Hi Marta, we need a standing and stepping trainer for rehab clinics. It's an unpowered frame that holds someone who can't stand alone and lets them walk by rocking sideways and working with trunk and arms. The clinics own the frames, put several users a day through them and pay their own technicians for repairs. So what wears should come off with ordinary hand tools.

This size is for users of about 150 cm and up to 75 kg. Bodies differ, so I want at least 200 mm of adjustment in leg length, and 60 mm each in width and depth at the pelvis. A step should be at least 100 mm at any leg setting, and the trunk should stay upright while the legs go opposite ways. One carer gets the user in from a wheelchair. The legs mustn't swing away meanwhile, and whatever closes the frame mustn't open by accident. In a step one foot support carries the whole user. Allow for 250 N down on each hand support, 250 N forwards at a knee and 300 N forwards at the chest.

It's used indoors on level floors. At its widest setting it still has to pass a door with 850 mm clear, and it can't weigh more than 25 kg, because two people lift it into a van. We expect to sell about 200 a year, and I'd like it to cost us no more than €1,800 to make.

---

**What the frame carries**

User and frame come to about 97 kg, or 950 N, with the centre of mass roughly 810 mm up. In a step, all of that stands on one side. The grips stand 236 mm ahead of the hip axis, so 250 N at the foot of one gives 59 N·m at the hip. At a grip's forward tip it is 71 N·m, so I rate the hips at 72 N·m. The user's weight should go down his own legs into the foot platforms. The frame only guides him at feet, knees, pelvis and chest.

**Getting a foot off the floor**

The obvious base is a flat skid under each leg. With its inner edge 100 mm from the middle, the user would need a sideways push of 950 × 100 / 810 = 117 N before anything moved. That is too much for this user.

So each skid is a rocker. It stands on a line of domed polyethylene glides 100 mm from the middle, and its rail rises 5.2° outward. The domes are spherical about the rail's centre, 27 mm up, so the skid rolls smoothly. Outer rubber glides, about 25 mm clear of the floor, land after some 6.7° of roll. That carries the centre of mass up to 810 × sin 6.7° = 95 mm sideways, just short of the standing line, so the frame should come back; as the 810 mm is an estimate, trials must show it. At the longest leg, 80 mm higher, it is 104 mm, past the line. Two rubber glides under each heel give grip.

The legs lean together, so each needs a sway joint under the hip. The standing lines are 201 mm apart and the sway pins 420 mm, so full roll uses 6.7 × 201 / 420 = 3.2° of the ±4° provided, and 6.7 × 281 / 500 = 3.8° at the widest setting. A rod 44 mm outside the pin carries a coil spring for one direction and a short, hard polyurethane buffer for the other. The buffer rights the frame and holds up the free side.

**Keeping the trunk between the legs**

If the hips swung freely, the trunk could fall forward over both legs. Solid links between the hips would need a crank at each front corner and a new length for every frame width. I use two 4 mm wire ropes instead, one 26.5 mm above the hip axis and one as far below. As one leg goes forward the other goes back, and the trunk halves the angle. At 72 N·m a rope pulls 72 / 0.0265 = 2.7 kN, against 10 kN breaking load. The ropes run in fixed tubes into the belly pad, where rigging screws follow the width setting. Apart from an elastic cord between the skids, they are the only lines; nothing is electric.

Each hip turns on a 15 mm axle in dry lined bushes between needle thrust bearings. A 12 mm dowel in a curved slot stops it at ±19°. A detent pin locks each hip while the user gets in. At 72 N·m the dowel sees 2,717 × 12 / 170 = 192 MPa and the pin 2,717 × 5 / 50 = 270 MPa; both are hardened.

**Ankles that stand, yet let a step through**

Weight tips the frame with 950 N × 0.745 m × sin 1° = 12 N·m a degree. A rigid ankle would stop the step, and a free one would let the frame fall. Each ankle therefore has a crank and a rod between two polyurethane buffers of about 170 N/mm, squeezed 1.5 mm at rest. On a 53 mm lever, one ankle gives 14 N·m plus 8.3 N·m a degree once the first 1.6° is past. Two ankles always beat the weight, so the frame stands. One gives way from about 3.5° of lean, so weight helps the step along. A lower crank hole suits lighter users. It also suits the shortest leg, where weight gives only 950 × 0.585 × sin 1° = 9.7 N·m a degree and the upper hole would hold one ankle until about 10°.

At the 15° stop the ankle holds 170 × 15.5 × 0.053 = 140 N·m. The leg tube, 20 × 20 × 2 in S355, then sees 140,000 / 725 = 193 MPa at its foot. Its ankle block is brazed in on a tapered spigot, so no weld weakens the tube there.

**Fitting the body**

The leg slides in a 25 mm square sleeve. A friction clamp would have to grip hard enough to hold the user's weight if he hangs in the frame. I prefer a dog screw in one of 13 holes, 20 mm apart. Square tube also takes the twist from the knee support, 250 N × 95 mm = 24 N·m, without a key. The 14 × 2 knee rod sees 250 × 119.5 / 199 = 150 MPa.

At the pelvis, bands and chest tubes pull out of cross sleeves in 20 mm steps a side. The rear gate's arms move in 18 mm steps. The gate swings in behind the user and latches when pushed shut. Its lever is pushed sideways, so an object resting on it doesn't free it, and a hooked strap is the second catch.

The handrail is 20 × 1.8 tube: with the hand at the grip's tip, 250 N × 275 mm / 430 mm³ = 160 MPa at its post. The chest bar sees 128 MPa at the widest setting.

**Two hundred a year**

This volume and the cost aim rule out castings and pressed frames. Tubes are sawn or bent, plates laser-cut, and round pieces turned. They are TIG-welded in jigs and then chrome-plated or painted. That asks for drain holes, one bend radius per tube and mostly flat plates. Hip plates are countersunk from both faces, so one piece serves both sides. The lined bushes, thrust bearings, fork heads, buffers, glides and screws are catalogue parts. Pad covers are leatherette, laid or stretched over foam. The ankle boot alone needs its own mould.

**Building and repairing it**

Skids, levers, sleeves and trunk pieces are welded and plated first. The ropes are threaded through their tubes before their studs are swaged. The trunk goes together next, then each lever with its sleeve slides onto a hip axle under one cap screw. Skid and leg follow from below, then the side and belly pads, and last the gate. The covers' fronts lift on hook and loop tape, to reach the width and rigging screws.

**Check against the brief**

- User of 75 kg on one platform: to be tested. Bearers 8 mm wide would lose half of that to a tapped hole, and all three would have to share the load. Mine are 12 mm wide and 14 mm deep at the beam, so one alone would hold all 950 N from the standing line, at 950 × 97.5 / 392 = 236 MPa. The skid rail doesn't count on the heel glides either. With half of the 950 N on each inner foot and an ankle at its stop, one foot takes 475 + 140,000 / 555 = 727 N. A 14 × 2 rail would see 727 × 120.4 / 199 = 440 MPa, past its 355. So the rail is 16 × 3 and sees 727 × 120.4 / 341 = 257 MPa. The foot bars, 22 × 3, see 727 / 2 × 25 / 33 = 275 MPa. These sums are for single loads. Several users a day load the welds here at every step, and their life isn't shown: it needs a fatigue sum and a cycling test before release, and thicker pieces if it falls short.
- Hand, knee and chest loads: to be tested. The tubes are at 160, 150 and 128 MPa; the welds are to be proof-loaded.
- Leg length: met, 240 mm. At the longest setting only 55 mm of tube is left in the sleeve, so play is greatest there.
- Pelvis: met, 80 mm in width and 72 mm in depth.
- Step: the geometry gives 2 × 605 × sin 5° = 105 mm at the shortest leg and 133 mm as drawn. Whether every user gets there is to be tested. I estimate that a 75 kg user slides the free skid rather than lifting it. A limp, loosely strapped one may get no step and stay leaning. That stays open: either his roll must end sooner, or a carer must right him, and trials have to settle which. Missed at the longer leg settings, where the frame may not come back: taller outer glides must end the roll sooner there; how tall and from which setting on, trials must show. They cost lift and so step length, which the longest leg can spare at 2 × 845 × sin 5° = 147 mm, but the shortest, with only 5 mm in hand, can't: it needs the low ones back.
- Trunk upright: to be tested. The ropes hold it midway between the legs, but both legs can lean together on their sprung ankles; sideways it leans about 3.5° at full roll. On a slope the sprung ankles lean further, so ramps are excluded.
- Getting in: to be tested. The hips lock, but weight on one platform rolls the frame, so both feet go on before the user rises. A loose plywood batten, 830 × 50 × 24 mm, lies under each skid's outer glides, to block the roll until he is strapped in, and again before he is unstrapped. It leaves about 1 mm of play, so the carer can pull it out and push it back while the frame stands upright. Two come with each frame. Taller outer glides leave less room, so they need thinner battens, again 1 mm under the gap.
- Accidental opening: two catches; to be tested.
- Door: met, 753 mm at the widest, with gate and straps closed.
- Mass: my tally of the pieces is about 22.4 kg, and 23.8 kg with the two battens, still under 25; to be weighed.
- Hand-tool repair: met for glides, buffers, springs and screwed straps, and for the knee pads, which slide off their rods. Treads and the cushions of the chest and belly pads sit on double-sided tape that peels off. A clinic can't swage ropes and may have no bench press for the bushes. So spare ropes come swaged in a hip band, which unscrews, and each clinic gets a screw puller for the bushes. Missed for the side and gate pads, which are sewn shut round their bars. They need hook and loop tape; where it can open them and still hold the user has to be worked out.
- Cost: not costed; pieces, plating and labour have to be priced against the €1,800 before release. Stock tube, laser-cut plate, catalogue joints and the shared hip plate serve it.

**Open points**

The model that follows still lacks:

- before release: taller outer glides for the longer legs, with thinner battens to suit, hook and loop tape on the side and gate pads
- as loose pieces, not drawn: the two 24 mm battens

design.py (build123d, millimetres) builds the pieces and their assembly, and ends with product, the parts list, where each made piece names the folder of its shop programs. Its other words: bodies: what moves as one, the first standing still; joins: how the copies of a body hold; joints: a tree, each at 0 in the pose drawn; after: joints that move first; holds_by: the pair that keeps a setting, or hand, or load; stops: copies that meet at the end of a range; loops: pins that close a linkage; couples: gears, screws, belts and cables; springs: their two ends; cables: drawn only; order: each copy with the way it comes from, and how far; show: about six seconds of the product at work; bends: pressed aside as the other moves; carries: the load of its use; yearly: how many are made in a year; spec: the ratings, loads, sizes and flows of such a product; drives: what moves each axis; tools: tool points with their payload. Part 1 of 4:

FILE: design.py
"""Dynamic parapodium: an unpowered frame in which a user of about 150 cm stands, rocks sideways and steps.

+x is the user's left, -y is forward, and y = 0 runs through the leg tubes. Sizes are given for the left side.
"""

from collections import namedtuple
from math import acos, asin, cos, degrees, radians, sin, tan

from build123d import *


X, Y, Z = Vector(1, 0, 0), Vector(0, 1, 0), Vector(0, 0, 1)
UP = (Align.CENTER, Align.CENTER, Align.MIN)
DOWN = (Align.CENTER, Align.CENTER, Align.MAX)

# ---- Axes
LEG_X = 210
HIP_Y, HIP_Z, HIP_SWING = -26, 830, 19
SWAY_Z, SWAY = 720, 4
ANKLE_Z, ANKLE_SWING = 65, 15
STRIDE = 5  # each leg's lean where the swinging skid comes down on its heel
SHORTEN, LENGTHEN, LENGTH_STEP = 160, 80, 20
GATE_Y, GATE_SWING = 105, 180
USER_KG = 75

# ---- Stock and fits
TUBE, TUBE_WALL, TUBE_R = 20, 2, 3
SLEEVE, SLEEVE_STOCK, SLEEVE_WALL, SLEEVE_R = 25, 2.5, 2.3, 4  # the stock's wall, and what the broach leaves of it
BEAM_W, BEAM_H, BEAM_WALL = 25, 25, 1.8  # the skid beams; the side posts are BEAM_W by TUBE
ROD_D, STOUT_D, SKID_D = 12, 14, 16  # round tubes: chest bows; knee rods and grip posts; skid rails
ROD_BORE, STOUT_BORE, SKID_BORE = ROD_D - 2 * TUBE_WALL, STOUT_D - 2 * TUBE_WALL, 10
PIVOT_D, RUNNING, PRESS, SLIP = 12, 0.04, 0.04, 0.1
EDGE, SMALL_EDGE, DRAIN_D, DRAIN_AT = 0.5, 0.3, 4, 8  # drains for the plating bath
CLEAR = {4: 4.5, 5: 5.5, 6: 6.6, 8: 9}  # clearance holes, ISO 273 medium
CLOTH, WEBBING, PADDING, WEB_W, NARROW_W = 1, 1.5, 10, 50, 25
TUNNEL_GRIP = 0.3  # a sewn tunnel is so much tighter than its tube, all round
TAPE_T, SEAM_W = 1, 5  # hook tape, on which the loop-faced webbing of the straps closes; lapped seams

# ---- Skid
# Each skid is a rocker. It stands on one line, its crest: four domed glides, which slide, and two rubber ones under the heel, which grip.
# Its rail rises outward, so that a lean rolls it over the crest and lifts the other skid, until its four outer rubber glides land.
GLIDE_D, GLIDE_SOLE_D, GLIDE_H, GLIDE_STUD, GLIDE_PITCH = 20, 17, 10, 8, 50
ROCKER_H = 16
FOOT_BAR_W, FOOT_BAR_T, FOOT_BAR_L, FOOT_BAR_R, FOOT_BAR_X = 22, 3, 70, 9, (100, 320)
SKID_X, SKID_HALF, SKID_ARM, SPLAY, SKID_BEND = 74, 266, 282, 24, 40
SKID_RISE = 10  # from the inner foot bars to the beam
SKID_CANT = degrees(asin(SKID_RISE / (LEG_X - FOOT_BAR_X[0])))
ROCKER_R = ROCKER_H + FOOT_BAR_T + SKID_D / 2  # the domes are centred in the rail's plane
SKID_Z = ROCKER_R + SKID_RISE
SKID_PLANE = Plane((LEG_X, 0, SKID_Z), X.rotate(Axis.Y, -SKID_CANT), Z.rotate(Axis.Y, -SKID_CANT))
CREST, INNER_RAIL = (SKID_PLANE.from_local_coords((x - LEG_X, 0, 0)) for x in (FOOT_BAR_X[0], SKID_X))
SKID_TOP = SKID_Z + TUBE / 2
BEAM_HALF = SKID_HALF + (LEG_X - SKID_X) * tan(radians(SPLAY))
BEAM_Z = SKID_TOP - BEAM_H / 2
ARM_VENT_X, BEAM_VENT_Y = 255, 270  # screws shut the vents after plating
BEARER_T, BEARER_H, BEARER_TAPER_X, BEARER_Y = 12, (7, 14), (107, 145), (-170, -34, 34)
BEARER_NOSE, BEARER_SADDLE = (7, 12), 3
FOOT_BOSS_D, FOOT_BOSS_L, FOOT_BOSS_Y = 10, SKID_TOP - BEARER_H[0] - GLIDE_H, BEARER_Y[1:]
FOOT_BOSS_BORE, FOOT_BOSS_THREAD = 4.2, 12
PLATFORM_X, PLATFORM_Z = 135, SKID_TOP
PLATFORM_W, PLATFORM_T, PLATFORM_BEND, PLATFORM_R = 110, 3, 4, 8
TOE_Y, HEEL_Y, HEEL_W, HEEL_H = -224, 52, 70, 62
FLANGE_Y, FLANGE_H = (-200, -26), 30
PLATFORM_SCREW_X, TREAD_T = (-24, 24), 2
SOLE_HOLE_D, SOLE_HOLE_X, SOLE_HOLE_Y = 20, (-30, 0, 30), (-200, -144, -116, -88, -60, 0)  # they lighten the platform under its tread
STRAP_Y, STRAP_SCREW_H, STRAP_END, STRAP_REACH, FOOT_TAPE_L = (-52, -115), 21, 10, (250, 175), 60
LOOP_WIRE, LOOP_H, LOOP_RISE = 3, 16, 27
TIE_Y, TIE_D = 236, 6

# ---- Ankle
CHEEK_T, CHEEK_W, CHEEK_R, CHEEK_LAP, CHEEK_SHOULDER = 4, 40, 13, 11, 5
BLOCK_TOP, BLOCK_NECK, BLOCK_W, BLOCK_TOE, BLOCK_R, BLOCK_BLEND = 62, 16, 40, 6, 2, 10
# The ankle's moment enters the leg tube through a brazed spigot with a tapered tip: nothing is welded to the tube
SPIGOT, SPIGOT_L, SPIGOT_TAPER, SPIGOT_TIP, SPIGOT_EDGE = TUBE - 2 * (TUBE_WALL + SLIP), 20, 20, 9, 0.4
CRANK_T, CRANK_FOOT, CRANK_KNEE, CRANK_BLEND, CRANK_ROOT, CRANK_CORNER = 8, (13, 8), 31, 3, (11, 12), 5
BLOCK_DROP = BLOCK_R + (ANKLE_Z - SKID_TOP - BLOCK_R - (BLOCK_W / 2 - BLOCK_R) * sin(radians(ANKLE_SWING))) / cos(radians(ANKLE_SWING))
ANKLE_BUSH_D, ANKLE_BUSH_L, ANKLE_FLANGE_D, ANKLE_FLANGE_T, ANKLE_BOLT_HOLE = 16, 9.5, 22, 2, 8.1
BOOT_TOP, BOOT_BOTTOM, BOOT_RIM_Z, BOOT_SLANT, BOOT_WALL, BOOT_COLLAR = 223, 85, 104, 20, 2, 8
BOOT_W, BOOT_L, BOOT_R, BOOT_SHIFT, BOOT_STRETCH = 40, 92, 16, 5, 1
BOOT_ARCH_W, BOOT_ARCH_Z = 22, 135  # lets the ankle's rod out

# ---- Tie rods of ankle and sway
TIE_ROD_D, TIE_ROD_L, TIE_ROD_START, ROD_HOLE = 8, 166, 18, 10
LUG_T, LUG_W, LUG_L = 6, 16, 14
FORK, FORK_NOSE, FORK_SLOT, FORK_GAP, FORK_L, FORK_SHANK, FORK_PIN_D = 16, 10, 16, 8.2, 32, 14, 8  # DIN 71752, 8 x 16
FORK_PIN_END, FORK_PIN_GRIP = 2, FORK + 0.3
# Each ankle's rod runs through a post between two buffers of 170 N a mm, so it is sprung both ways; its nuts set the leg upright.
# The crank's upper hole gives 8.3 N m a degree, for users from 55 kg, and the lower one 5, for lighter ones. Weight gives 12 with 75 kg and 9 with 45:
# it bends one ankle, so that it carries the user through a step, but not both, so that the frame stands.
ANKLE_PIN_Z, ANKLE_ROD_SLOPE, ANKLE_MOMENT = (114, 103), 14, 140  # N m at the stops
POST_AT, POST_T, POST_W, POST_HEAD, POST_FOOT, POST_TOE, POST_ARCH = 112, 10, 20, (11, 16), 48, 3, 13
ANKLE_BUFFER_D, ANKLE_BUFFER_BORE, ANKLE_BUFFER_L = 25, 10.5, 50 - 1.5  # ISO 10069, squeezed by 1.5, and by 30 % at the ankle's stop
SEAT_D, SEAT_T, SEAT_NECK_D, SEAT_NECK_L, SEAT_BORE = 30, 3, 15, 4.5, 13  # the rod tilts in the bore
SPACER_D, SPACER_WALL, SPACER_L = 10, 0.8, POST_T + 2 * (SEAT_T + ANKLE_BUFFER_L)  # fixes the squeeze, and keeps the thread off buffers and seats
BUFFER_D, BUFFER_BORE, SWAY_BUFFER_L = 25, 8.5, 8  # 2.6 kN a mm: it keeps the frame upright on its crests, and holds the free side up in a step
SWAY_ROD_X = 254
SPRING_D, SPRING_WIRE, SPRING_L, SPRING_FREE, SPRING_COILS = 18, 3, 32, 36.5, 5.5

# ---- Leg and knee
LEG_Z = (ANKLE_Z + BLOCK_TOP, 793)
LEG_PIN_D, LEG_PIN_L, TOP_PIN_DOWN, TOP_PIN_SLOT = 5, 28, 15, 6  # ISO 8752: two pins end the leg's travel
INDEX_Z, INDEX_HOLE, INDEX_L, DOG_D, DOG_L = 675, 5.7, 25, 5.5, 4  # the dog of an ISO 4028 screw stands in one of a row of holes
KNEE_Z, KNEE_SLIDER_L, KNEE_BOSS_D, KNEE_BOSS_L, KNEE_SCREW_Y = 400, 36, 24, 36, 9
KNEE_BOLT_HOLE, KNEE_STEP, KNEE_STEPS = 5.2, 15, (-2, 3)  # a bolt through one of a row of holes sets the knee's depth
KNEE_ROD_X = LEG_X + SLEEVE / 2 + KNEE_BOSS_D / 2
KNEE_ROD_Y, KNEE_ROD_BACK, KNEE_ROD_TIP, KNEE_ROD_BEND = -115, 92, 15, 55
KNEE_X, KNEE_W, KNEE_DEEP, KNEE_H, KNEE_R, KNEE_CORNER = 115, 136, 130, 145, 48, 25
PATCH_W, PATCH_ABOVE, PATCH_BELOW, PATCH_STAND, PATCH_PINCH, PATCH_BEND = 64, 40, 70, 5, 40, 3
KNEE_FRONT = KNEE_ROD_Y + STOUT_D / 2 + PATCH_STAND
KNEE_STRAP_LAP, KNEE_STRAP_BACK, KNEE_STRAP_L, KNEE_STRAP_HANG = 40, 60, 300, 8
KNEE_TAB_L, CALF_W, CALF_H = 34, 76, 78

# ---- Leg sleeve and sway pivot
SPRING_LUG_Z, SPRING_LUG_T = 650, 8
SLEEVE_Z = (SPRING_LUG_Z + SPRING_LUG_T, 793)
SPRING_LUG_RIM, SPRING_LUG_HEEL, SPRING_EYE_R, FINGER_W, FINGER_Y, FINGER_ROOT_Y = 18, 38, 13, 6, -22, -9
# The sway screw is tightened on the stud's end, over a shim that sets the play.
STUD_D, STUD_FILLET, STUD_THREAD, SWAY_PLAY = 15, 0.8, 16, 0.1
STUD_FLANGE_D, STUD_FLANGE_T, STUD_SEAT_D, STUD_SEAT_L, SWAY_BOSS_D, SWAY_BEVEL_D = 23, 2.4, 18, 2, 22, 25
FLANGED_L, FLANGED_WALL, FLANGED_RIM = 9, 1, 4  # flanged bushes, ISO 3547
BUTTON_D, BUTTON_T, BUTTON_PEG_D, BUTTON_PEG_L, BUTTON_Z = 14, 3.5, 8, 4, (669, 781)
BOSS_D, BOSS_H = 16, 8
CHAIN_X, CHAIN_Y, CHAIN_WIRE, CHAIN_PITCH, CHAIN_STEP, CHAIN_W, CHAIN_LINKS = 236, 6, 1.5, 10.5, 10.4, 7, 9
LOCK_D, LOCK_GRIP, LOCK_TIP, LOCK_HOLE, LOCK_HEAD_D, LOCK_HEAD_T, LOCK_EYE_Z = 8, 45, 8.5, 8.2, 12, 2.5, 8.6  # detent pin 8 x 45
LOCK_RING_D, LOCK_RING_WIRE = 25, 1.8
TAB_T, TAB_W, TAB_HOLE = 2, 9, 4

# ---- Hip
PLATE_T, PLATE_H, PLATE_Y = 8, 35, (-90, 113)
THRUST_D, THRUST_WASHER_T, THRUST_CAGE_T = 28, 1, 2  # AS 1528 and AXK 1528
THRUST_T = 2 * THRUST_WASHER_T + THRUST_CAGE_T
HEAD, HEAD_R, HEAD_BELOW, HEAD_ABOVE = 25, 1, 37, 37
AXLE_COLLAR_T, SUPPORT_RING_T, END_FLOAT = 2, 2, 0.3  # collar and ring leave a shortened leg room to sway
HUB_X = LEG_X - HEAD / 2
PLATE_OUT = HUB_X - THRUST_T - SUPPORT_RING_T - AXLE_COLLAR_T
PLATE_IN, PLATE_X = PLATE_OUT - PLATE_T, PLATE_OUT - PLATE_T / 2
HUB_L, HUB_D, HUB_BARREL_L, HUB_WAIST_D, HUB_NECK_D = 65, 34, 30, 28, 21
HUB_GROOVES, GROOVE_W, GROOVE_DEEP = (38, 44), 2, 1.5
AXLE_D, HUB_BORE, HUB_BUSH_L = 15, 17, 15
AXLE_SEAT_D, AXLE_SEAT_L, AXLE_THREAD, AXLE_FILLET = 18, 6, 18, 1.5
AXLE_L = SUPPORT_RING_T + HUB_L + 2 * THRUST_T + END_FLOAT
CAP_T, CAP_EDGE = 4, 1
STOP_D, STOP_L, STOP_R, STOP_SLOT, STOP_LOBE = 12, 40, 26.5, 12.6, 38.5
DOWEL_GRIP = 0.02  # the dowel's hole is reamed so much under
LOCK_R, LOCK_LOBE, LOCK_BUSH_L = STOP_R, 9, 32

# ---- Hip ropes: they send one hip back as the other goes forward, and so keep the trunk frame upright. 72 N m at a hip are 2.7 kN in a rope.
# One joins the stop dowels and one the lock bushes. Their eyes lie between hip plate and head, and they run through tubes on the band's edges into the belly pad
ROPE_D, ROPE_X, ROPE_Z = 5, (PLATE_OUT + HUB_X) / 2, (HIP_Z + LOCK_R, HIP_Z - STOP_R)  # 4 mm 7 x 19 rope, 10 kN, greased in a nylon coat
THIMBLE_D, THIMBLE_T, THIMBLE_BORE, FERRULE_W, FERRULE_T, FERRULE_L, FERRULE_END = 21, 6, STOP_D + 2 * SLIP, 11, 7, 14, 36
GUIDE_D, GUIDE_WALL, GUIDE_BEND, GUIDE_MOUTH_Y, GUIDE_END_X = 9, 1, 36, -77, 84  # the rigging screws' studs slide in the tubes' inner ends
GUIDE_SEAT_T, GUIDE_SEAT_RIM, GUIDE_SEAT_Y, GUIDE_SEAT_X = 4, 3, -89, 148
RIGGING_D, RIGGING_BODY_L, RIGGING_STUD_D, RIGGING_L = 10, 110, 6.4, 204  # drawn 5 open: it lets out 80 for the frame's widths, and has 5 more each way to tighten the rope and trim the trunk upright

# ---- Arm lever
RAIL_Z, RAIL_D, RAIL_WALL, RAIL_Y, SADDLE = 930, 20, 1.8, (-430, -13), 5
RAIL_CAP_T = 1  # the rail ends a weld's width behind its post, and a shortened leg rises 2 mm behind the cap
GRIP_Y, GRIP_LEAN, GRIP_RISE, GRIP_TURN, GRIP_BEND, GRIP_TIP = -262, 8, 72, 42, 50, 26
RING_D, RING_L, GRIP_D, GRIP_SEAT, GRIP_GAP, GRIP_BOLT_HOLE = 30, 22, 28, 12, 5, 5.1
CUFF_Y, CUFF_L, CUFF_DROP, CUFF_R, CUFF_LINING, CUFF_WRAP, CUFF_FLARE = -353, 92, 79, 28, 3, 352, 50
CUFF_STRAP_W, CUFF_TAB_FROM, CUFF_TAB_WRAP, CUFF_STRAP_FROM, CUFF_STRAP_TO = 50, 24, 30, -150, -125
HANGER_FOOT, HANGER_BEND, HANGER_PINCH = 34, 8, 35
COLLAR_Y, COLLAR_D, COLLAR_L, EYE_R, EYE_THREAD = -412, 28, 10, 4, 3.8
HOOK_L, HOOK_W, HOOK_WIRE = 30, 15, 3

# ---- Trunk frame
BAR_T, BAND_H, BAND_Y, BAND_BACK, BAND_TIP, BAND_BEND = 8, 36, -126.5, -46, 30, 18
BAND_SCREW_Y = (-57, -80)
BAND_ROW_Z = (-9, 9)  # two rows of screws hold each band against twisting in its sleeve
CROSS_L, CROSS_SCREW_X, WIDTH_STEP, WIDTHS = 220, 40, 20, 3  # each side pulls out by two steps
BOX_H, BOX_W, BOX_WALL, BOX_R = 40, 15, 1.5, 2  # precision tube, EN 10305-5
SIDE_BAR_Y, SIDE_BAR_W, SIDE_BAR_FOOT, SIDE_BAR_PITCH = -6, 25, 775, 18
SIDE_SLOT_W, SIDE_SLOT_Z = 11, (915, 1059)  # saves weight where the side bar is least bent
BOW_X, BOW_Y, BOW_Z, BOW_BACK, BOW_TIP, BOW_BEND = PLATE_IN - BAR_T + ROD_D / 2, -125, 1075, 40, 28, 25
BOW_SLEEVE_D, BOW_SLEEVE_WALL = 16, 1.8

# ---- Pads of the trunk
PAD_W, PAD_PLATE_T, PAD_PLATE_H, CUSHION_T, CUSHION_W = 274, 1, 80, 20, 250
PAD_HOLE_D, PAD_HOLE_PITCH, PAD_HOLES = 26, (36, 44), (6, 2)
PAD_PLATE_Y = BOW_Y + BOW_SLEEVE_D / 2
PAD_BACK = PAD_PLATE_Y + PAD_PLATE_T + CUSHION_T + PADDING + CLOTH
CHEST_Z, BELLY_Z = 1065, 822
CHEST_SECTION = [(0, -64, 22), (0, 102, 24), (-80, 18, 40), (-78, -64, 22)]  # from the middle of the pad's back
BELLY_SECTION = [(0, -102, 24), (0, 83, 24), (-80, 45, 25), (-81, -22, 30)]
LAP_ROOM = 3  # both covers lap underneath, on hook and loop tape: their fronts lift, to reach the width screws and the rigging screws
SIDE_OUT, SIDE_HALF, SIDE_EDGE, SIDE_BOARD_T = PLATE_IN - BAR_T, 23, 16, 4
SIDE_FRONT, SIDE_BACK, SIDE_TOP = -84, 115, 1112
SIDE_OUTLINE = [(SIDE_FRONT, SIDE_TOP, 30), (SIDE_FRONT, 697, 45), (0, 697, 50), (58, 750, 60), (68, 915, 150), (SIDE_BACK, 1020, 60), (SIDE_BACK, SIDE_TOP, 35)]
FOAM_INSET, SIDE_FOAM_INSET = 8, 12
BOARD_HOLE_D, BOARD_HOLE_PITCH, BOARD_HOLES, BOARD_HOLES_AT = 42, (58, 52), (2, 7), (-14, 918)  # they air and lighten the pad
FLAP_W, UPPER_FLAP_Z, LOWER_FLAP_Z, BOW_FLAP_L = 70, (867, 970), (750, 790), 160
BELT_Z, BELT_W, TOP_STRAP_Y = 1020, 94, 25
TONGUE_W, TONGUE_REACH, TONGUE_Y, TONGUE_Z = 90, 100, 6, 960
BACK_STRAP_FROM, BACK_STRAP_L, BACK_STRAP_HANG = (150, 1060), 620, 31  # it laps by 130 at the greatest width and depth
BACK_STRAP_RUNS, BACK_STRAP_SAG, BACK_STRAP_BEND = (75, 80, 170), 30, 60
BELT_END_Y, BELT_END_Z, BELT_END_L = -55, 960, 110
HOOK_STRAP_Y, HOOK_STRAP_L = 16, 160  # lies along the right belt, and the back strap closes on it

# ---- Gate
# The gate's arms pull out of the hip plates by four steps: 203 to 275 mm lie between belly pad and gate pad.
ARM_H, ARM_Y, ARM_SCREW_Y, DEPTH_STEP, DEPTHS, HORN_Y = 30, (7, 133), 105, 18, 5, (98, 110)
KNUCKLE_D, GATE_PIN_D, EAR_HOLE, GATE_PLAY = 20, 10, 10.1, 0.6
EAR_T, EAR_L, EAR_CRANK = 5, 20, 20
GATE_PIN_HEAD_D, GATE_PIN_HEAD_T, GATE_PIN_TAIL = 15, 3, 3
ARM_X, HINGE_X, HINGE_Y = PLATE_IN - BAR_T / 2, PLATE_IN + KNUCKLE_D / 2, GATE_Y + EAR_CRANK
GATE_SPAN = HINGE_X + ARM_X
GATE_BAR_T, GATE_BAR_WALL, GATE_BAR_R = 10, 1.5, 2
GATE_BAR_U, END_POST_L, END_PLATE_W, END_PLATE_T = (5, 340), 76, 29, 2  # u runs along the gate from its hinge
GATE_PAD_U, GATE_PAD_L, GATE_PAD_H, GATE_PAD_R, GATE_PAD_EDGE, GATE_FOAM_T, GATE_FACING_T = 170, 296, 180, 16, 9, 20, 10
GATE_PLATE_L, GATE_PLATE_H, GATE_HOLE_D, GATE_HOLE_PITCH, GATE_HOLES = 270, 110, 28, (36, 72), (7, 2)
GATE_STRAP_U, GATE_STRAP_L, BUCKLE_STRAP_U, BUCKLE_STRAP_L = 45, 290, 295, 105
BUCKLE_L, BUCKLE_W, BUCKLE_T, BUCKLE_BAR = 49, 31, 8, 3
LATCH_W, LATCH_H, LATCH_T, LATCH_R, LATCH_BASE_T = 36, 48, 15, 4, 6
LATCH_STEM_W, LATCH_STEM_END = 36, 25  # the stem pulls out of the gate bar when the frame is set wider
LATCH_SCREWS = ((-13, 19), (13, -19))
# The latch's lever gives the thumb four times its force, and is pushed sideways: what rests on it doesn't free it.
LEVER_T, LEVER_PLAY, LEVER_SWING, LEVER_PIVOT, LEVER_BOSS_R, LEVER_PIN_D, LEVER_PIN_L = 5, 0.3, 20, (5, -12), 5, 5, 12
LEVER_EDGE, LEVER_BACK, LEVER_KNEE, LEVER_TAIL_X, LEVER_TAIL_Y, LEVER_TOE_X, LEVER_TOE_H = 3.2, 9, 4, (-5, 2), (14, 38), -14, 6
POCKET_ROOM, POCKET_LOBE_Y, POCKET_CORNER, POCKET_R, LATCH_RECESS_D, LATCH_RECESS = 1.2, -3.5, 8, 2.5, 13.5, 13.5
LATCH_SPRING_X, LATCH_SPRING_D, LATCH_SPRING_WIRE, LATCH_SPRING_L, LATCH_SPRING_FREE, LATCH_SPRING_COILS = -11, 5, 0.8, 24, 29, 18
STRIKER_D, STRIKER_NECK_D, STRIKER_COLLAR_D, STRIKER_HOLE, STRIKER_PLAY = 12, 6, 17, 12.8, 0.5
# The gate comes in on an arc, 1 mm off the striker's axis: the hole is drawn out, and the nose's tip is small enough to pass the lever's edge.
STRIKER_NOSE, STRIKER_CONE, STRIKER_SWEEP = 7, (5, 6), 1.2
# A strap on the right arm is hooked into an eye of the latch, as a second catch.
SAFETY_Y, SAFETY_DROP, SAFETY_EYE_Y, SAFETY_EYE_D = 120, 41, -31, 8
SAFETY_HOOK_L, SAFETY_HOOK_W, SAFETY_HOOK_TIP, SAFETY_HOOK_WIRE = 38, 38, 14, 4

# ---- Standard parts
BUTTON_HEAD = {4: (7.6, 2.2, 2.5), 5: (9.5, 2.75, 3), 6: (10.5, 3.3, 4), 8: (14, 4.4, 5)}  # ISO 7380: across, high, key
SUNK_HEAD_D = {4: 8.96, 6: 13.44}  # ISO 10642
NUT = {5: (8, 4.7, 6.2), 6: (10, 5.2, 7), 8: (13, 6.8, 9.2)}  # across flats, hexagon, over the nylon insert
DOME_NUT = (8, 4, 7.6, 10, 6)  # DIN 1587 M5: across flats, hexagon, dome, high, thread
E_CLIP = {6: (12, 0.7), 8: (16, 1)}  # DIN 6799: across, thick
ROD_WASHER, BUFFER_WASHER = (21, 4, 8.4), (30, 2.5, 8.4)  # DIN 7349, and a mudguard washer: across, thick, bore
SWAY_SHIM = (14, 0.5, 8.1)  # DIN 988
STRAP_WASHER, PIN_WASHER = (15, 1, 5.3), (16, 1.6, 8.4)  # ISO 7093 and ISO 7089
PLUG_HEAD, PLUG_DEEP, PLUG_SLIT, RIB_Z, RIB_T, RIB_OVER = 3, 12, 1.5, (-4, -7, -10), 0.8, 0.6

# ---- Places that follow
HEAD_Z = (HIP_Z - HEAD_BELOW, HIP_Z + HEAD_ABOVE)
SWAY_PIN_Z = HIP_Z - HUB_D / 2 - LUG_L
SWAY_GAP = (SWAY_Z - SPRING_LUG_Z) * tan(radians(SWAY))
LEG_PIN_Z = (SPRING_LUG_Z - SHORTEN - LEG_PIN_D / 2, LEG_Z[1] - TOP_PIN_DOWN)
ANKLE_ROD_WAY = Vector(0, cos(radians(ANKLE_ROD_SLOPE)), -sin(radians(ANKLE_ROD_SLOPE)))
ANKLE_PIN = Vector(LEG_X, TUBE / 2 + LUG_L, ANKLE_PIN_Z[0])
POST_EYE = ANKLE_PIN + ANKLE_ROD_WAY * POST_AT
LOCK_Z = SLEEVE_Z[0] + PIN_WASHER[1]
CHAIN_TOP = LOCK_Z + LOCK_EYE_Z + LOCK_RING_D - 1.5 * LOCK_RING_WIRE - 0.1 + (CHAIN_LINKS - 1) * CHAIN_STEP + CHAIN_PITCH
GRIP_WAY = Vector(0, -sin(radians(GRIP_LEAN)), cos(radians(GRIP_LEAN)))
SIDE_X = SIDE_OUT - SIDE_HALF
END_POST_U = GATE_BAR_U[1] - TUBE / 2
LATCH_X, LATCH_Y = HINGE_X + GATE_SPAN, GATE_Y + GATE_BAR_T / 2 - GATE_BAR_WALL - LATCH_BASE_T


# ======== Ways of building that several pieces share

Band = namedtuple("Band", "path thick width inset", defaults=[0])


def bent(*corners):
    """A path through corners (x, y), rounded where a corner has a radius as its third number."""
    with BuildLine() as path:
        FilletPolyline(*[c[:2] for c in corners], radius=[c[2] for c in corners[1:-1]])
    return Wire(path.edges())


def trail(start, heading, *moves):
    """A path from a start and a heading: a number goes straight on, (angle, radius) turns left."""
    here, way = Vector(*start), X.rotate(Axis.Z, heading)
    with BuildLine() as path:
        for move in moves:
            leg = JernArc(here, way, move[1], move[0]) if isinstance(move, tuple) else Line(here, here + way * move)
            here, way = leg @ 1, leg % 1
    return Wire(path.edges())


def eye(r, back, angle, gap=0):
    """Moves of a path that goes right round a bar of radius r and comes back, gap beside itself."""
    return [(-180 - angle, r), (r + (r + back) * cos(radians(angle)) - back - gap) / sin(radians(angle)), (angle, back)]


def ribbon(band):
    """Sheet of one width that follows a path on its left, inset from it."""
    with BuildPart() as part:
        with BuildSketch(Plane(band.path @ 0, x_dir=Z.cross(band.path % 0), z_dir=band.path % 0)):
            with Locations((band.inset + band.thick / 2, 0)):
                Rectangle(band.thick, band.width)
        sweep(path=band.path)
    return part.part


def rod(path, d, bore=0):
    """Round stock bent along a path."""
    with BuildPart() as part:
        with BuildSketch(Plane(path @ 0, z_dir=path % 0)):
            Circle(d / 2)
            if bore:
                Circle(bore / 2, mode=Mode.SUBTRACT)
        sweep(path=path)
    return part.part


def panel(length, width, thick, r):
    """A flat piece with round corners, centred on the origin."""
    with BuildPart() as part:
        with BuildSketch():
            RectangleRounded(length, width, r)
        extrude(amount=thick / 2, both=True)
    return part.part


def box_tube(w, h, wall, r, length):
    with BuildPart() as part:
        with BuildSketch():
            RectangleRounded(w, h, r)
            RectangleRounded(w - 2 * wall, h - 2 * wall, r - wall, mode=Mode.SUBTRACT)
        extrude(amount=length)
    return part.part


def turned(steps, bore=0, edge=EDGE):
    """Steps (diameter, length) stacked up from z = 0, with the edges of both ends broken."""
    with BuildPart() as part:
        z = 0
        for d, length in steps:
            with Locations((0, 0, z)):
                Cylinder(d / 2, length, align=UP)
            z += length
        if bore:
            Hole(bore / 2)
        if edge:
            ends = part.edges().filter_by(GeomType.CIRCLE).group_by(Axis.Z)
            chamfer(ends[0] + ends[-1], edge)
    return part.part


def drill(d, depth, *planes):
    """Cuts holes into the piece being built, each from a plane's origin against its normal."""
    with Locations(*planes):
        Cylinder(d / 2, depth, align=DOWN, mode=Mode.SUBTRACT)


def pillow(outline, deep, edge):
    with BuildPart() as part:
        extrude(outline, amount=deep, dir=Z)
        fillet(part.edges().group_by(Axis.Z)[-1], edge)
    return part.part


def tray(outline, deep, edge):
    """A cloth cover stretched over a pad: open at z = 0, its face at z = deep. outline(inset) gives its shape."""
    with BuildPart() as part:
        add(pillow(outline(0), deep, edge))
        add(pillow(outline(CLOTH), deep - CLOTH, edge - CLOTH), mode=Mode.SUBTRACT)
    return part.part


def on(x, y, z, up=Z, side=None):
    """A place whose own z points along up, and its own x along side."""
    return Plane((x, y, z), x_dir=side or (Y if abs(up.X) > 0.5 else X), z_dir=up)


def both(part, *places, about="y"):
    """Each place on the left, then its mirror image: the piece is symmetric across its own axis named in about."""
    def flip(v):
        return Vector(-v.X, v.Y, v.Z)

    right = [Plane(flip(p.origin), flip(p.x_dir) * (-1 if about == "x" else 1), flip(p.z_dir) * (-1 if about == "z" else 1)) for p in places]
    return [p.location * part for pair in zip(places, right) for p in pair]


def skid_y(x):
    """Where the splayed arm of a skid rail passes x."""
    return SKID_HALF + (x - SKID_X) * tan(radians(SPLAY))


def canted(x, y, z=0):
    """A place on the skid's rising rail, z above its middle."""
    return Plane(SKID_PLANE.location * Pos(x - LEG_X, y, z))


# ======== Skid

SKID_PATH = trail((SKID_ARM * cos(radians(SPLAY)), SKID_HALF + SKID_ARM * sin(radians(SPLAY))), 180 + SPLAY,
                  SKID_ARM - (lead := SKID_BEND * tan(radians(45 - SPLAY / 2))), (90 - SPLAY, SKID_BEND), 2 * (SKID_HALF - lead), (90 - SPLAY, SKID_BEND), SKID_ARM - lead)


ARM_VENTS = [on(ARM_VENT_X - SKID_X, way * skid_y(ARM_VENT_X), SKID_D / 2) for way in (1, -1)]
BEAM_VENTS = [on(0, -BEAM_H / 2, way * BEAM_VENT_Y, -Y) for way in (1, -1)]
ARM_WAYS = [SKID_PLANE.x_dir * cos(radians(SPLAY)) + Y * end * sin(radians(SPLAY)) for end in (1, -1)]
BEAM_COPES = [Plane((0, BEAM_Z - SKID_Z, end * BEAM_HALF), (way.Z, way.X, 0), (way.X, -way.Z, way.Y)).offset(BEAM_W) for end, way in zip((1, -1), ARM_WAYS)]


def make_skid_rail():
    with BuildPart() as rail:
        add(rod(SKID_PATH, SKID_D, SKID_BORE))
        drill(4, SKID_D / 2, *ARM_VENTS)  # M4
    return rail.part


def make_skid_beam():
    """Its ends reach the middle of the rail's arms and are coped round them; they stay open under the rail, to drain."""
    with BuildPart() as beam:
        add(Pos(0, 0, -BEAM_HALF - BEAM_W) * box_tube(BEAM_W, BEAM_H, BEAM_WALL, TUBE_R, 2 * (BEAM_HALF + BEAM_W)))
        drill(SKID_D, 2 * BEAM_W, *BEAM_COPES)
        for end in (1, -1):
            split(bisect_by=Plane((0, 0, end * BEAM_HALF), z_dir=(sin(radians(SPLAY)), 0, -end * cos(radians(SPLAY)))))
        drill(4, BEAM_WALL, *BEAM_VENTS)  # M4
    return beam.part


def make_foot_bar():
    with BuildPart() as bar:
        add(panel(FOOT_BAR_W, FOOT_BAR_L, FOOT_BAR_T, FOOT_BAR_R))
        with GridLocations(0, GLIDE_PITCH, 1, 2):
            Hole(CLEAR[5] / 2)
    return bar.part


BEARER_HOLES = [on(x, 0, 0, Y) for x in PLATFORM_SCREW_X]


def make_bearer():
    """Stands on edge and deepens toward the beam; its nose is saddled on the inner rail."""
    (slim, deep), (foot, neck), root, sole = BEARER_H, BEARER_NOSE, LEG_X - BEAM_W / 2, INNER_RAIL.Z + SKID_D / 2 - BEARER_SADDLE
    corners = [(root, SKID_TOP), (INNER_RAIL.X, SKID_TOP), (INNER_RAIL.X, sole), (INNER_RAIL.X + foot, sole), (INNER_RAIL.X + neck, SKID_TOP - slim),
               (BEARER_TAPER_X[0], SKID_TOP - slim), (BEARER_TAPER_X[1], SKID_TOP - deep), (root, SKID_TOP - deep)]
    with BuildPart() as bar:
        with BuildSketch(), Locations((-PLATFORM_X, -SKID_TOP)):
            Polygon(*corners, align=None)
            with Locations((INNER_RAIL.X, INNER_RAIL.Z)):
                Circle(SKID_D / 2, mode=Mode.SUBTRACT)
        extrude(amount=BEARER_T / 2, both=True)
        drill(4, deep, *BEARER_HOLES)  # M4
    return bar.part


def make_foot_boss():
    with BuildPart() as boss:
        add(turned([(FOOT_BOSS_D, FOOT_BOSS_L)], FOOT_BOSS_BORE, SMALL_EDGE))
        with Locations((0, 0, FOOT_BOSS_L)):
            CounterSinkHole(2.5, 2.5 + SMALL_EDGE, FOOT_BOSS_THREAD, 90)  # M5
    return boss.part


def make_ankle_cheek():
    shoulder, foot = SKID_TOP - ANKLE_Z + CHEEK_SHOULDER, SKID_TOP - ANKLE_Z - CHEEK_LAP
    with BuildPart() as cheek:
        with BuildSketch() as outline:
            Polygon((-CHEEK_W / 2, foot), (CHEEK_W / 2, foot), (CHEEK_W / 2, shoulder), (CHEEK_R, CHEEK_R), (-CHEEK_R, CHEEK_R), (-CHEEK_W / 2, shoulder), align=None)
            fillet(outline.vertices().group_by(Axis.Y)[-1], CHEEK_R)
        extrude(amount=CHEEK_T / 2, both=True)
        Hole(ANKLE_BOLT_HOLE / 2)
    return cheek.part


POST_WAY = X.rotate(Axis.Z, -ANKLE_ROD_SLOPE)
POST_HOLE = Plane(POST_WAY * POST_T / 2, Z, POST_WAY)


def make_buffer_post():
    """A head square to the tie rod, on an arched foot that spreads its load into the beam's side walls."""
    sole, (over, under) = SKID_TOP - POST_EYE.Z, POST_HEAD
    middle = sole * tan(radians(ANKLE_ROD_SLOPE))
    head = [POST_WAY * u * POST_T / 2 + Z.cross(POST_WAY) * v for u, v in ((1, -under), (1, over), (-1, over), (-1, -under))]
    foot = [(middle + u * POST_FOOT / 2, sole + rise) for u, rise in ((-1, POST_TOE), (-1, 0), (1, 0), (1, POST_TOE))]
    with BuildPart() as post:
        with BuildSketch() as outline:
            Polygon(*[(p.X, p.Y) for p in head], *foot, align=None)
            fillet(outline.vertices().sort_by(Axis.Y)[-2:], POST_TOE / 2)
            with Locations((middle, sole - POST_TOE)):
                Circle(POST_ARCH, mode=Mode.SUBTRACT)
        extrude(amount=POST_W / 2, both=True)
        drill(SEAT_NECK_D, POST_T, POST_HOLE)
    return post.part


def make_buffer_seat():
    return turned([(SEAT_D, SEAT_T), (SEAT_NECK_D + SLIP, SEAT_NECK_L)], SEAT_BORE, SMALL_EDGE)


def make_buffer_spacer():
    return turned([(SPACER_D, SPACER_L)], SPACER_D - 2 * SPACER_WALL, 0)


PLATFORM_SCREWS = [(x, y) for x in PLATFORM_SCREW_X for y in BEARER_Y]
SOLE_HOLES = [(x, y) for x in SOLE_HOLE_X for y in SOLE_HOLE_Y]
PLATFORM_HOLES = [on(way * PLATFORM_W / 2, y, STRAP_SCREW_H, X * way) for way in (1, -1) for y in STRAP_Y]


def make_platform():
    outer = PLATFORM_BEND + PLATFORM_T
    with BuildPart() as platform:
        with BuildSketch():
            with Locations((0, (TOE_Y + HEEL_Y - outer) / 2)):
                RectangleRounded(PLATFORM_W - 2 * outer, HEEL_Y - outer - TOE_Y, PLATFORM_R)
        extrude(amount=PLATFORM_T)
        side = Band(trail((0, 0), 0, (90, outer), FLANGE_H - outer), PLATFORM_T, FLANGE_Y[1] - FLANGE_Y[0])
        heel = Band(trail((0, 0), 0, (90, outer), HEEL_H - outer), PLATFORM_T, HEEL_W)
        for way in (1, -1):
            add(on(way * (PLATFORM_W / 2 - outer), sum(FLANGE_Y) / 2, 0, -Y * way, X * way).location * ribbon(side))
        add(on(0, HEEL_Y - outer, 0, X).location * ribbon(heel))
        short = platform.edges().filter_by(lambda e: abs(e.length - PLATFORM_T) < 0.01)
        fillet([e for e in short if e.center().Z > FLANGE_H - 0.01], PLATFORM_R)
        drill(CLEAR[5], PLATFORM_T, *PLATFORM_HOLES)
        with Locations(*SOLE_HOLES):
            Hole(SOLE_HOLE_D / 2)
        with Locations(*[(x, y, PLATFORM_T) for x, y in PLATFORM_SCREWS]):
            CounterSinkHole(CLEAR[4] / 2, SUNK_HEAD_D[4] / 2, PLATFORM_T, 90)
    return platform.part


TREAD_Y = (TOE_Y + 1, HEEL_Y - PLATFORM_BEND - PLATFORM_T - 1)


def make_tread():
    return panel(PLATFORM_W - 2 * (PLATFORM_BEND + PLATFORM_T + 1), TREAD_Y[1] - TREAD_Y[0], TREAD_T, PLATFORM_R)


STRAP_FLOOR = 0.5


def foot_strap(reach):
    """From its screw down the flange, over the beam and out along the floor."""
    floor = STRAP_FLOOR - PLATFORM_Z - STRAP_SCREW_H
    return Band(bent((0, STRAP_END), (0, -17, 6), (45, -19, 30), (95, floor, 40), (reach, floor)), WEBBING, WEB_W)


ANKLE_STRAP, TOE_STRAP = map(foot_strap, STRAP_REACH)
LOOP_TAB = Band(trail((0, -STRAP_END), 90, STRAP_END + LOOP_RISE, *eye(LOOP_WIRE / 2, 3, 35, 0.1), 7), WEBBING, WEB_W)


def screwed_strap(band):
    with BuildPart() as strap:
        add(ribbon(band))
        drill(CLEAR[5], 2 * WEBBING, on(WEBBING, 0, 0, X))
    return strap.part


def make_ankle_strap():
    return screwed_strap(ANKLE_STRAP)


def make_toe_strap():
    return screwed_strap(TOE_STRAP)


def make_loop_tab():
    return screwed_strap(LOOP_TAB)


# ======== Leg

CRANK_HOLES = [(ANKLE_PIN.Y, z - ANKLE_Z) for z in ANKLE_PIN_Z]
CRANK_BACK, CRANK_TOP = (size + LUG_W / 2 for size in CRANK_HOLES[0])
SPIGOT_END = BLOCK_TOP + SPIGOT_L + SPIGOT_TAPER


def ankle_block_outline():
    """Toes, which are the ankle's stops, a shank that ends in the spigot, and behind it the crank for the rod's fork."""
    toe, spigot = [(BLOCK_W / 2, -BLOCK_DROP), (BLOCK_W / 2, BLOCK_TOE - BLOCK_DROP)], [(SPIGOT / 2, BLOCK_TOP + SPIGOT_L), (SPIGOT_TIP / 2, SPIGOT_END)]
    neck, knee, top, root = (-SPIGOT / 2, BLOCK_NECK), (CRANK_BACK, CRANK_KNEE), (CRANK_BACK, CRANK_TOP), (SPIGOT / 2, CRANK_TOP)
    with BuildSketch() as outline:
        Polygon(*toe, CRANK_FOOT, knee, top, root, *spigot, *[(-x, y) for x, y in reversed(spigot)], neck, *[(-x, y) for x, y in reversed(toe)], align=None)
        fillet(outline.vertices().group_by(Axis.Y)[0], BLOCK_R)
        for corner, r in ((neck, BLOCK_BLEND), (CRANK_FOOT, CRANK_BLEND), (knee, LUG_W / 2), (top, LUG_W / 2), (root, CRANK_BLEND)):
            fillet(outline.vertices().sort_by_distance(corner)[0], r)
    return outline.sketch


def make_ankle_block():
    with BuildPart() as block:
        extrude(ankle_block_outline(), amount=TUBE / 2, both=True)
        for way in (1, -1):
            with BuildSketch(Plane.XY.offset(way * SPIGOT / 2)), Locations((0, BLOCK_NECK)):
                Rectangle(2 * BLOCK_W, SPIGOT_END, align=(Align.CENTER, Align.MIN))
            extrude(amount=way * TUBE, mode=Mode.SUBTRACT)
            with BuildSketch(Plane.XY.offset(way * CRANK_T / 2)), Locations(CRANK_ROOT):
                RectangleRounded(BLOCK_W, SPIGOT_END, CRANK_CORNER, align=Align.MIN)
            extrude(amount=way * TUBE, mode=Mode.SUBTRACT)
        with BuildSketch(on(0, BLOCK_TOP, 0, Y)), PolarLocations((SPIGOT - SPIGOT_EDGE) * cos(radians(45)) + 1, 4, 45):
            Rectangle(2, 2)  # the spigot's edges clear the tube's round corners
        extrude(amount=SPIGOT_L + SPIGOT_TAPER, mode=Mode.SUBTRACT)
        Hole(ANKLE_BUSH_D / 2)
        with Locations(*CRANK_HOLES):
            Hole(FORK_PIN_D / 2)
    return block.part


def make_ankle_bush():
    """Runs in grease, as the fork pins and the rope eyes do: they are greased at assembly, and once a year."""
    return turned([(ANKLE_FLANGE_D, ANKLE_FLANGE_T), (ANKLE_BUSH_D + PRESS, ANKLE_BUSH_L)], PIVOT_D, SMALL_EDGE)


def make_ankle_sleeve():
    return turned([(PIVOT_D - 2 * RUNNING, BEAM_W)], ANKLE_BOLT_HOLE, SMALL_EDGE)


def make_rod_lug():
    with BuildPart() as lug:
        with BuildSketch():
            Circle(LUG_W / 2)
            Rectangle(LUG_L, LUG_W, align=(Align.MAX, Align.CENTER))
        extrude(amount=LUG_T / 2, both=True)
        Hole(FORK_PIN_D / 2)
    return lug.part


LEG_PIN_HOLES, LEG_DRAIN = [on(0, TUBE / 2, z - LEG_Z[0], Y) for z in LEG_PIN_Z], on(-TUBE / 2, 0, SPIGOT_L + SPIGOT_TAPER + DRAIN_AT, -X)
INDEX_HOLES = [on(0, TUBE / 2, INDEX_Z + s - LEG_Z[0], Y) for s in range(-SHORTEN, LENGTHEN + 1, LENGTH_STEP)]


def make_leg_tube():
    with BuildPart() as tube:
        add(box_tube(TUBE, TUBE, TUBE_WALL, TUBE_R, LEG_Z[1] - LEG_Z[0]))
        drill(LEG_PIN_D, TUBE, *LEG_PIN_HOLES)
        drill(INDEX_HOLE, TUBE_WALL, *INDEX_HOLES)
        drill(DRAIN_D, TUBE, LEG_DRAIN)  # through the side walls, which the ankle's moment doesn't stretch
    return tube.part

def boot_form(inset):
    """The boot's outside, or with the wall as inset its inside; the top lies at z = 0."""
    neck, neck_r = TUBE - BOOT_STRETCH + 2 * (BOOT_WALL - inset), TUBE_R + BOOT_WALL - inset
    with BuildPart() as form:
        with BuildSketch(Plane.XY.offset(BOOT_BOTTOM - BOOT_TOP)):
            with Locations((0, BOOT_SHIFT)):
                RectangleRounded(BOOT_W - 2 * inset, BOOT_L - 2 * inset, BOOT_R - inset)
        with BuildSketch(Plane.XY.offset(-BOOT_COLLAR)):
            RectangleRounded(neck, neck, neck_r)
        loft()
        with BuildSketch():
            RectangleRounded(neck, neck, neck_r)
        extrude(amount=-BOOT_COLLAR)
    return form.part


BOOT_RIM = Plane((0, 0, BOOT_RIM_Z - BOOT_TOP), z_dir=(0, -sin(radians(BOOT_SLANT)), cos(radians(BOOT_SLANT))))


def boot_arch():
    with BuildPart() as arch:
        with BuildSketch(Plane.XZ):
            with Locations((0, BOOT_BOTTOM - BOOT_TOP)):
                SlotOverall(2 * (BOOT_ARCH_Z - BOOT_BOTTOM), BOOT_ARCH_W, rotation=90)
        extrude(amount=-BOOT_L)
    return arch.part


def make_boot():
    with BuildPart() as boot:
        add(boot_form(0))
        add(boot_form(BOOT_WALL), mode=Mode.SUBTRACT)
        split(bisect_by=BOOT_RIM)
        add(boot_arch(), mode=Mode.SUBTRACT)
    return boot.part


KNEE_SLIDER_HOLE = on(0, SLEEVE / 2, KNEE_SLIDER_L / 2, Y)


def clamp_sleeve(length, hole):
    with BuildPart() as sleeve:
        add(box_tube(SLEEVE, SLEEVE, SLEEVE_WALL, SLEEVE_R, length))
        drill(CLEAR[8], SLEEVE_WALL, hole)
    return sleeve.part


def make_knee_slider():
    return clamp_sleeve(KNEE_SLIDER_L, KNEE_SLIDER_HOLE)


def make_screw_boss():
    return turned([(BOSS_D, BOSS_H)], 8)  # M8


KNEE_BORE = STOUT_D + 3 * SLIP
KNEE_BOSS_THREAD, KNEE_BOSS_HOLE = on(KNEE_BOSS_D / 2, 0, KNEE_BOSS_L / 2 - KNEE_SCREW_Y, X), on(0, KNEE_BOSS_D / 2, KNEE_BOSS_L / 2 + KNEE_SCREW_Y, Y)


def make_knee_boss():
    with BuildPart() as boss:
        add(turned([(KNEE_BOSS_D, KNEE_BOSS_L)], KNEE_BORE))
        drill(6, KNEE_BOSS_D / 2, KNEE_BOSS_THREAD)  # M6: its set screw takes up the play
        drill(KNEE_BOLT_HOLE, KNEE_BOSS_D, KNEE_BOSS_HOLE)
    return boss.part


KNEE_ROD_PATH = bent((0, KNEE_ROD_BACK), (0, KNEE_ROD_Y, KNEE_ROD_BEND), (KNEE_ROD_TIP - KNEE_ROD_X, KNEE_ROD_Y))
KNEE_ROD_HOLES = [on(0, KNEE_SCREW_Y + k * KNEE_STEP, STOUT_D / 2) for k in range(*KNEE_STEPS)]


def make_knee_rod():
    with BuildPart() as knee_rod:
        add(rod(KNEE_ROD_PATH, STOUT_D, STOUT_BORE))
        drill(KNEE_BOLT_HOLE, STOUT_D, *KNEE_ROD_HOLES)
    return knee_rod.part


KNEE_PATH = bent((-KNEE_W / 2, KNEE_DEEP), (-KNEE_W / 2, 0, KNEE_R), (KNEE_W / 2, 0, KNEE_R), (KNEE_W / 2, KNEE_DEEP))
KNEE_COVER = Band(KNEE_PATH, CLOTH, KNEE_H)
KNEE_FOAM = Band(KNEE_PATH, PADDING, KNEE_H, CLOTH)
PATCH_R = STOUT_D / 2 - TUNNEL_GRIP
PATCH_TUCK = [(90 + PATCH_PINCH, PATCH_BEND), (STOUT_D / 2 + PATCH_STAND - PATCH_BEND - (PATCH_R + PATCH_BEND) * sin(radians(PATCH_PINCH))) / cos(radians(PATCH_PINCH))]
PATCH_THROAT = (PATCH_R + PATCH_BEND) * cos(radians(PATCH_PINCH)) - PATCH_TUCK[1] * sin(radians(PATCH_PINCH))
KNEE_PATCH = Band(trail((0, -PATCH_BELOW), 90, PATCH_BELOW - PATCH_THROAT, *PATCH_TUCK, (-180 - 2 * PATCH_PINCH, PATCH_R), *reversed(PATCH_TUCK), PATCH_ABOVE - PATCH_THROAT), WEBBING, PATCH_W)
KNEE_STRAP = Band(bent((-KNEE_W / 2, -KNEE_STRAP_LAP), (-KNEE_W / 2, KNEE_STRAP_BACK, 28), (KNEE_W / 2 + TAPE_T, KNEE_STRAP_BACK, 28), (KNEE_W / 2 + TAPE_T, -KNEE_STRAP_LAP)), WEBBING, WEB_W)


def knee_layer(band):
    with BuildPart() as layer:
        add(ribbon(band))
        fillet(layer.edges().filter_by(Axis.X).group_by(Axis.Y)[-1], KNEE_CORNER)
    return layer.part


def make_knee_cover():
    return knee_layer(KNEE_COVER)


def make_knee_foam():
    return knee_layer(KNEE_FOAM)


def make_knee_patch():
    return ribbon(KNEE_PATCH)


def make_knee_tab():
    return panel(KNEE_TAB_L, WEB_W, CLOTH, 2)


def make_closed_knee_strap():
    return ribbon(KNEE_STRAP)


def make_open_knee_strap():
    return panel(WEB_W, KNEE_STRAP_L, WEBBING, 2)


CALF_SLEEVE = Band(trail((0.5, -PADDING), 180, CALF_H / 2 + 0.5, (-180, PADDING / 2), CALF_H, (-180, PADDING / 2), CALF_H / 2 - 1), CLOTH, CALF_W)


def make_calf_sleeve():
    return ribbon(CALF_SLEEVE)


def make_calf_foam():
    return panel(CALF_H, CALF_W, PADDING, 2)


# ======== Leg sleeve

LEG_SLEEVE_HOLE, STUD_SEAT = on(0, SLEEVE / 2, INDEX_Z - SLEEVE_Z[0], Y), on(0, -SLEEVE / 2, SWAY_Z - SLEEVE_Z[0], -Y)
SLEEVE_SLOT_L = TOP_PIN_DOWN + LENGTHEN + LEG_PIN_D / 2


def make_leg_sleeve():
    with BuildPart() as sleeve:
        add(clamp_sleeve(SLEEVE_Z[1] - SLEEVE_Z[0], LEG_SLEEVE_HOLE))
        drill(STUD_SEAT_D, SLEEVE_WALL + 1, STUD_SEAT)
        with BuildSketch(on(0, SLEEVE / 2, SLEEVE_Z[1] - SLEEVE_Z[0], Y)):
            SlotOverall(2 * SLEEVE_SLOT_L, TOP_PIN_SLOT, rotation=90)  # its end stops the leg's upper pin
        extrude(amount=-SLEEVE_WALL, mode=Mode.SUBTRACT)
    return sleeve.part


def make_spring_lug():
    """Carries the sway spring, and forks round the foot of the side post to stop the sway."""
    seat, jaw, rim = Vector(SWAY_ROD_X - LEG_X, HIP_Y), BEAM_W / 2 + SWAY_GAP, SPRING_LUG_RIM
    with BuildPart() as lug:
        with BuildSketch() as outline:
            Polygon((-rim, rim), (-rim, FINGER_ROOT_Y + FINGER_W), (-jaw - FINGER_W, FINGER_ROOT_Y),
                    (-jaw - FINGER_W, FINGER_Y), (-jaw, FINGER_Y), (-jaw, -SLEEVE / 2 - 3), (jaw, -SLEEVE / 2 - 3), (jaw, FINGER_Y - 4),
                    (seat.X - SPRING_EYE_R, seat.Y - SPRING_EYE_R), (seat.X + SPRING_EYE_R, seat.Y - SPRING_EYE_R), (seat.X + SPRING_EYE_R, seat.Y + SPRING_EYE_R), (SPRING_LUG_HEEL, rim), align=None)
            fillet(outline.vertices().group_by(Axis.X)[-1], SPRING_EYE_R - 1)
            fillet(outline.vertices().group_by(Axis.Y)[-1], FINGER_W)
            RectangleRounded(TUBE + 1, TUBE + 1, 2, mode=Mode.SUBTRACT)
        extrude(amount=SPRING_LUG_T / 2, both=True)
        with Locations(seat):
            Hole(ROD_HOLE / 2)
        with Locations((CHAIN_X - LEG_X, CHAIN_Y)):
            Hole(LOCK_HOLE / 2)  # the lock pin is parked here
    return lug.part


STUD_L = TUBE + 2 * (FLANGED_WALL + SWAY_PLAY) - SWAY_SHIM[1]


def make_sway_stud():
    shoulder = STUD_SEAT_L + STUD_FLANGE_T
    with BuildPart() as stud:
        add(turned([(STUD_SEAT_D - SLIP, STUD_SEAT_L), (STUD_FLANGE_D, STUD_FLANGE_T), (STUD_D - RUNNING, STUD_L)], edge=SMALL_EDGE))
        fillet(stud.edges().filter_by(GeomType.CIRCLE).filter_by_position(Axis.Z, shoulder - SLIP, shoulder + SLIP).sort_by(SortBy.RADIUS)[0], STUD_FILLET)
        drill(8, STUD_THREAD, on(0, 0, shoulder + STUD_L))  # M8
    return stud.part


def make_chain_tab():
    with BuildPart() as tab:
        with BuildSketch():
            Circle(TAB_W / 2)
            Rectangle(CHAIN_X - LEG_X - SLEEVE / 2, TAB_W, align=(Align.MAX, Align.CENTER))
        extrude(amount=TAB_T / 2, both=True)
        Hole(TAB_HOLE / 2)
    return tab.part


def make_sway_spring():
    return turned([(SPRING_D, SPRING_L)], SPRING_D - 2 * SPRING_WIRE, 0)


# ======== Arm lever

def make_hub():
    with BuildPart() as hub:
        add(turned([(HUB_NECK_D - RUNNING, HEAD), (HUB_WAIST_D, HUB_L - HEAD - HUB_BARREL_L), (HUB_D, HUB_BARREL_L)], HUB_BORE))
        with BuildSketch(Plane.XZ):
            with Locations(*[(HUB_D / 2, z) for z in HUB_GROOVES]):
                Rectangle(2 * GROOVE_DEEP, GROOVE_W)
        revolve(axis=Axis.Z, mode=Mode.SUBTRACT)
    return hub.part


HEAD_HOLES = {0: HUB_NECK_D, -STOP_R: STOP_D - DOWEL_GRIP, LOCK_R: STOP_D - DOWEL_GRIP}  # hub, stop dowel, lock bush


def head_face(z):
    return on(-HEAD / 2, 0, z, -X)


def make_hip_head():
    with BuildPart() as head:
        with BuildSketch(Plane.XY.offset(-HEAD_BELOW)):
            RectangleRounded(HEAD, HEAD, HEAD_R)
        extrude(amount=HEAD_BELOW + HEAD_ABOVE)
        for z, d in HEAD_HOLES.items():
            drill(d, HEAD, head_face(z))
    return head.part


SWAY_HOLES = [on(0, way * TUBE / 2, SWAY_Z - SPRING_LUG_Z, Y * way) for way in (1, -1)]
BUTTON_HOLES = [on(0, TUBE / 2, z - SPRING_LUG_Z, Y) for z in BUTTON_Z]


def make_side_post():
    """The boss's hole is bevelled in both walls: the welds fill the bevels, and go through the walls."""
    with BuildPart() as post:
        add(box_tube(BEAM_W, TUBE, TUBE_WALL, TUBE_R, HEAD_Z[0] - SPRING_LUG_Z))
        with Locations(*SWAY_HOLES):
            CounterSinkHole(SWAY_BOSS_D / 2, SWAY_BEVEL_D / 2, TUBE, 90)
        drill(BUTTON_PEG_D, TUBE_WALL, *BUTTON_HOLES)
    return post.part


SWAY_BOSS_BORE = STUD_D + 2 * FLANGED_WALL


def make_sway_boss():
    """Welded through the side post and dressed flush, it houses both bushes at full length."""
    with BuildPart() as boss:
        add(turned([(SWAY_BOSS_D - SLIP, TUBE)], SWAY_BOSS_BORE, 0))
        chamfer(boss.edges().filter_by(GeomType.CIRCLE).group_by(SortBy.RADIUS)[0], FLANGED_WALL)
        chamfer(boss.edges().filter_by(GeomType.CIRCLE).group_by(SortBy.RADIUS)[-1], SMALL_EDGE)
    return boss.part


def make_lock_bush():
    """The lock pin passes through it, and its inner end carries the upper rope's eye."""
    return turned([(STOP_D + DOWEL_GRIP, LOCK_BUSH_L)], LOCK_HOLE, SMALL_EDGE)


def make_slide_button():
    return turned([(BUTTON_D, BUTTON_T), (BUTTON_PEG_D + SLIP, BUTTON_PEG_L)])


SADDLE_Z, DRAIN = RAIL_Z - HEAD_Z[1], on(-TUBE / 2, 0, DRAIN_AT, -X)  # the drain is in the inner wall, which the rail's load doesn't stretch


def make_rail_post():
    with BuildPart() as post:
        add(box_tube(TUBE, TUBE, TUBE_WALL, TUBE_R, SADDLE_Z - SADDLE))
        drill(RAIL_D, TUBE, on(0, TUBE / 2, SADDLE_Z, Y))  # the saddle that the handrail is welded in
        drill(DRAIN_D, TUBE_WALL, DRAIN)
    return post.part


RAIL_HOLE = on(RAIL_D / 2, 0, GRIP_Y - RAIL_Y[0], X)


def make_handrail():
    with BuildPart() as rail:
        add(turned([(RAIL_D, RAIL_Y[1] - RAIL_Y[0])], RAIL_D - 2 * RAIL_WALL, 0))
        drill(GRIP_BOLT_HOLE, RAIL_D, RAIL_HOLE)
    return rail.part


RAIL_BORE = RAIL_D + 3 * SLIP
RING_THREAD, RING_HOLE = [on(way * RING_D / 2, 0, RING_L / 2, X * way) for way in (1, -1)]
GRIP_SOCKET = on(0, 0, RING_L / 2, Y.rotate(Axis.X, GRIP_LEAN)).offset(RING_D / 2 + 1)


def make_grip_ring():
    with BuildPart() as ring:
        add(turned([(RING_D, RING_L)], RAIL_BORE))
        drill(STOUT_D + 2 * SLIP, RING_D / 2, GRIP_SOCKET)
        drill(GRIP_BOLT_HOLE, RING_D / 2, RING_HOLE)
        drill(5, RING_D / 2, RING_THREAD)  # M5: the screw goes through the handrail
    return ring.part


def grip_path(start=0):
    return trail((0, start), 90, GRIP_RISE - start, (GRIP_TURN, GRIP_BEND), GRIP_TIP)


def make_grip_post():
    return rod(grip_path(), STOUT_D, STOUT_BORE)


COLLAR_HOLES = [on(way * COLLAR_D / 2, 0, COLLAR_L / 2, X * way) for way in (1, -1)]


def make_tip_collar():
    with BuildPart() as collar:
        add(turned([(COLLAR_D, COLLAR_L)], RAIL_BORE))
        drill(4, COLLAR_D / 2, *COLLAR_HOLES)  # M4 for the eye and the set screw
    return collar.part


CUFF_OUT = CUFF_R + CUFF_LINING + WEBBING
CUFF_PATH = trail((0, -CUFF_R), 180, (-CUFF_WRAP, CUFF_R))
CUFF_FELT = Band(CUFF_PATH, CUFF_LINING, CUFF_L + 4)
CUFF_COVER = Band(CUFF_PATH, WEBBING, CUFF_L, CUFF_LINING)
CUFF_EYE_R = LOOP_WIRE / 2 + WEBBING
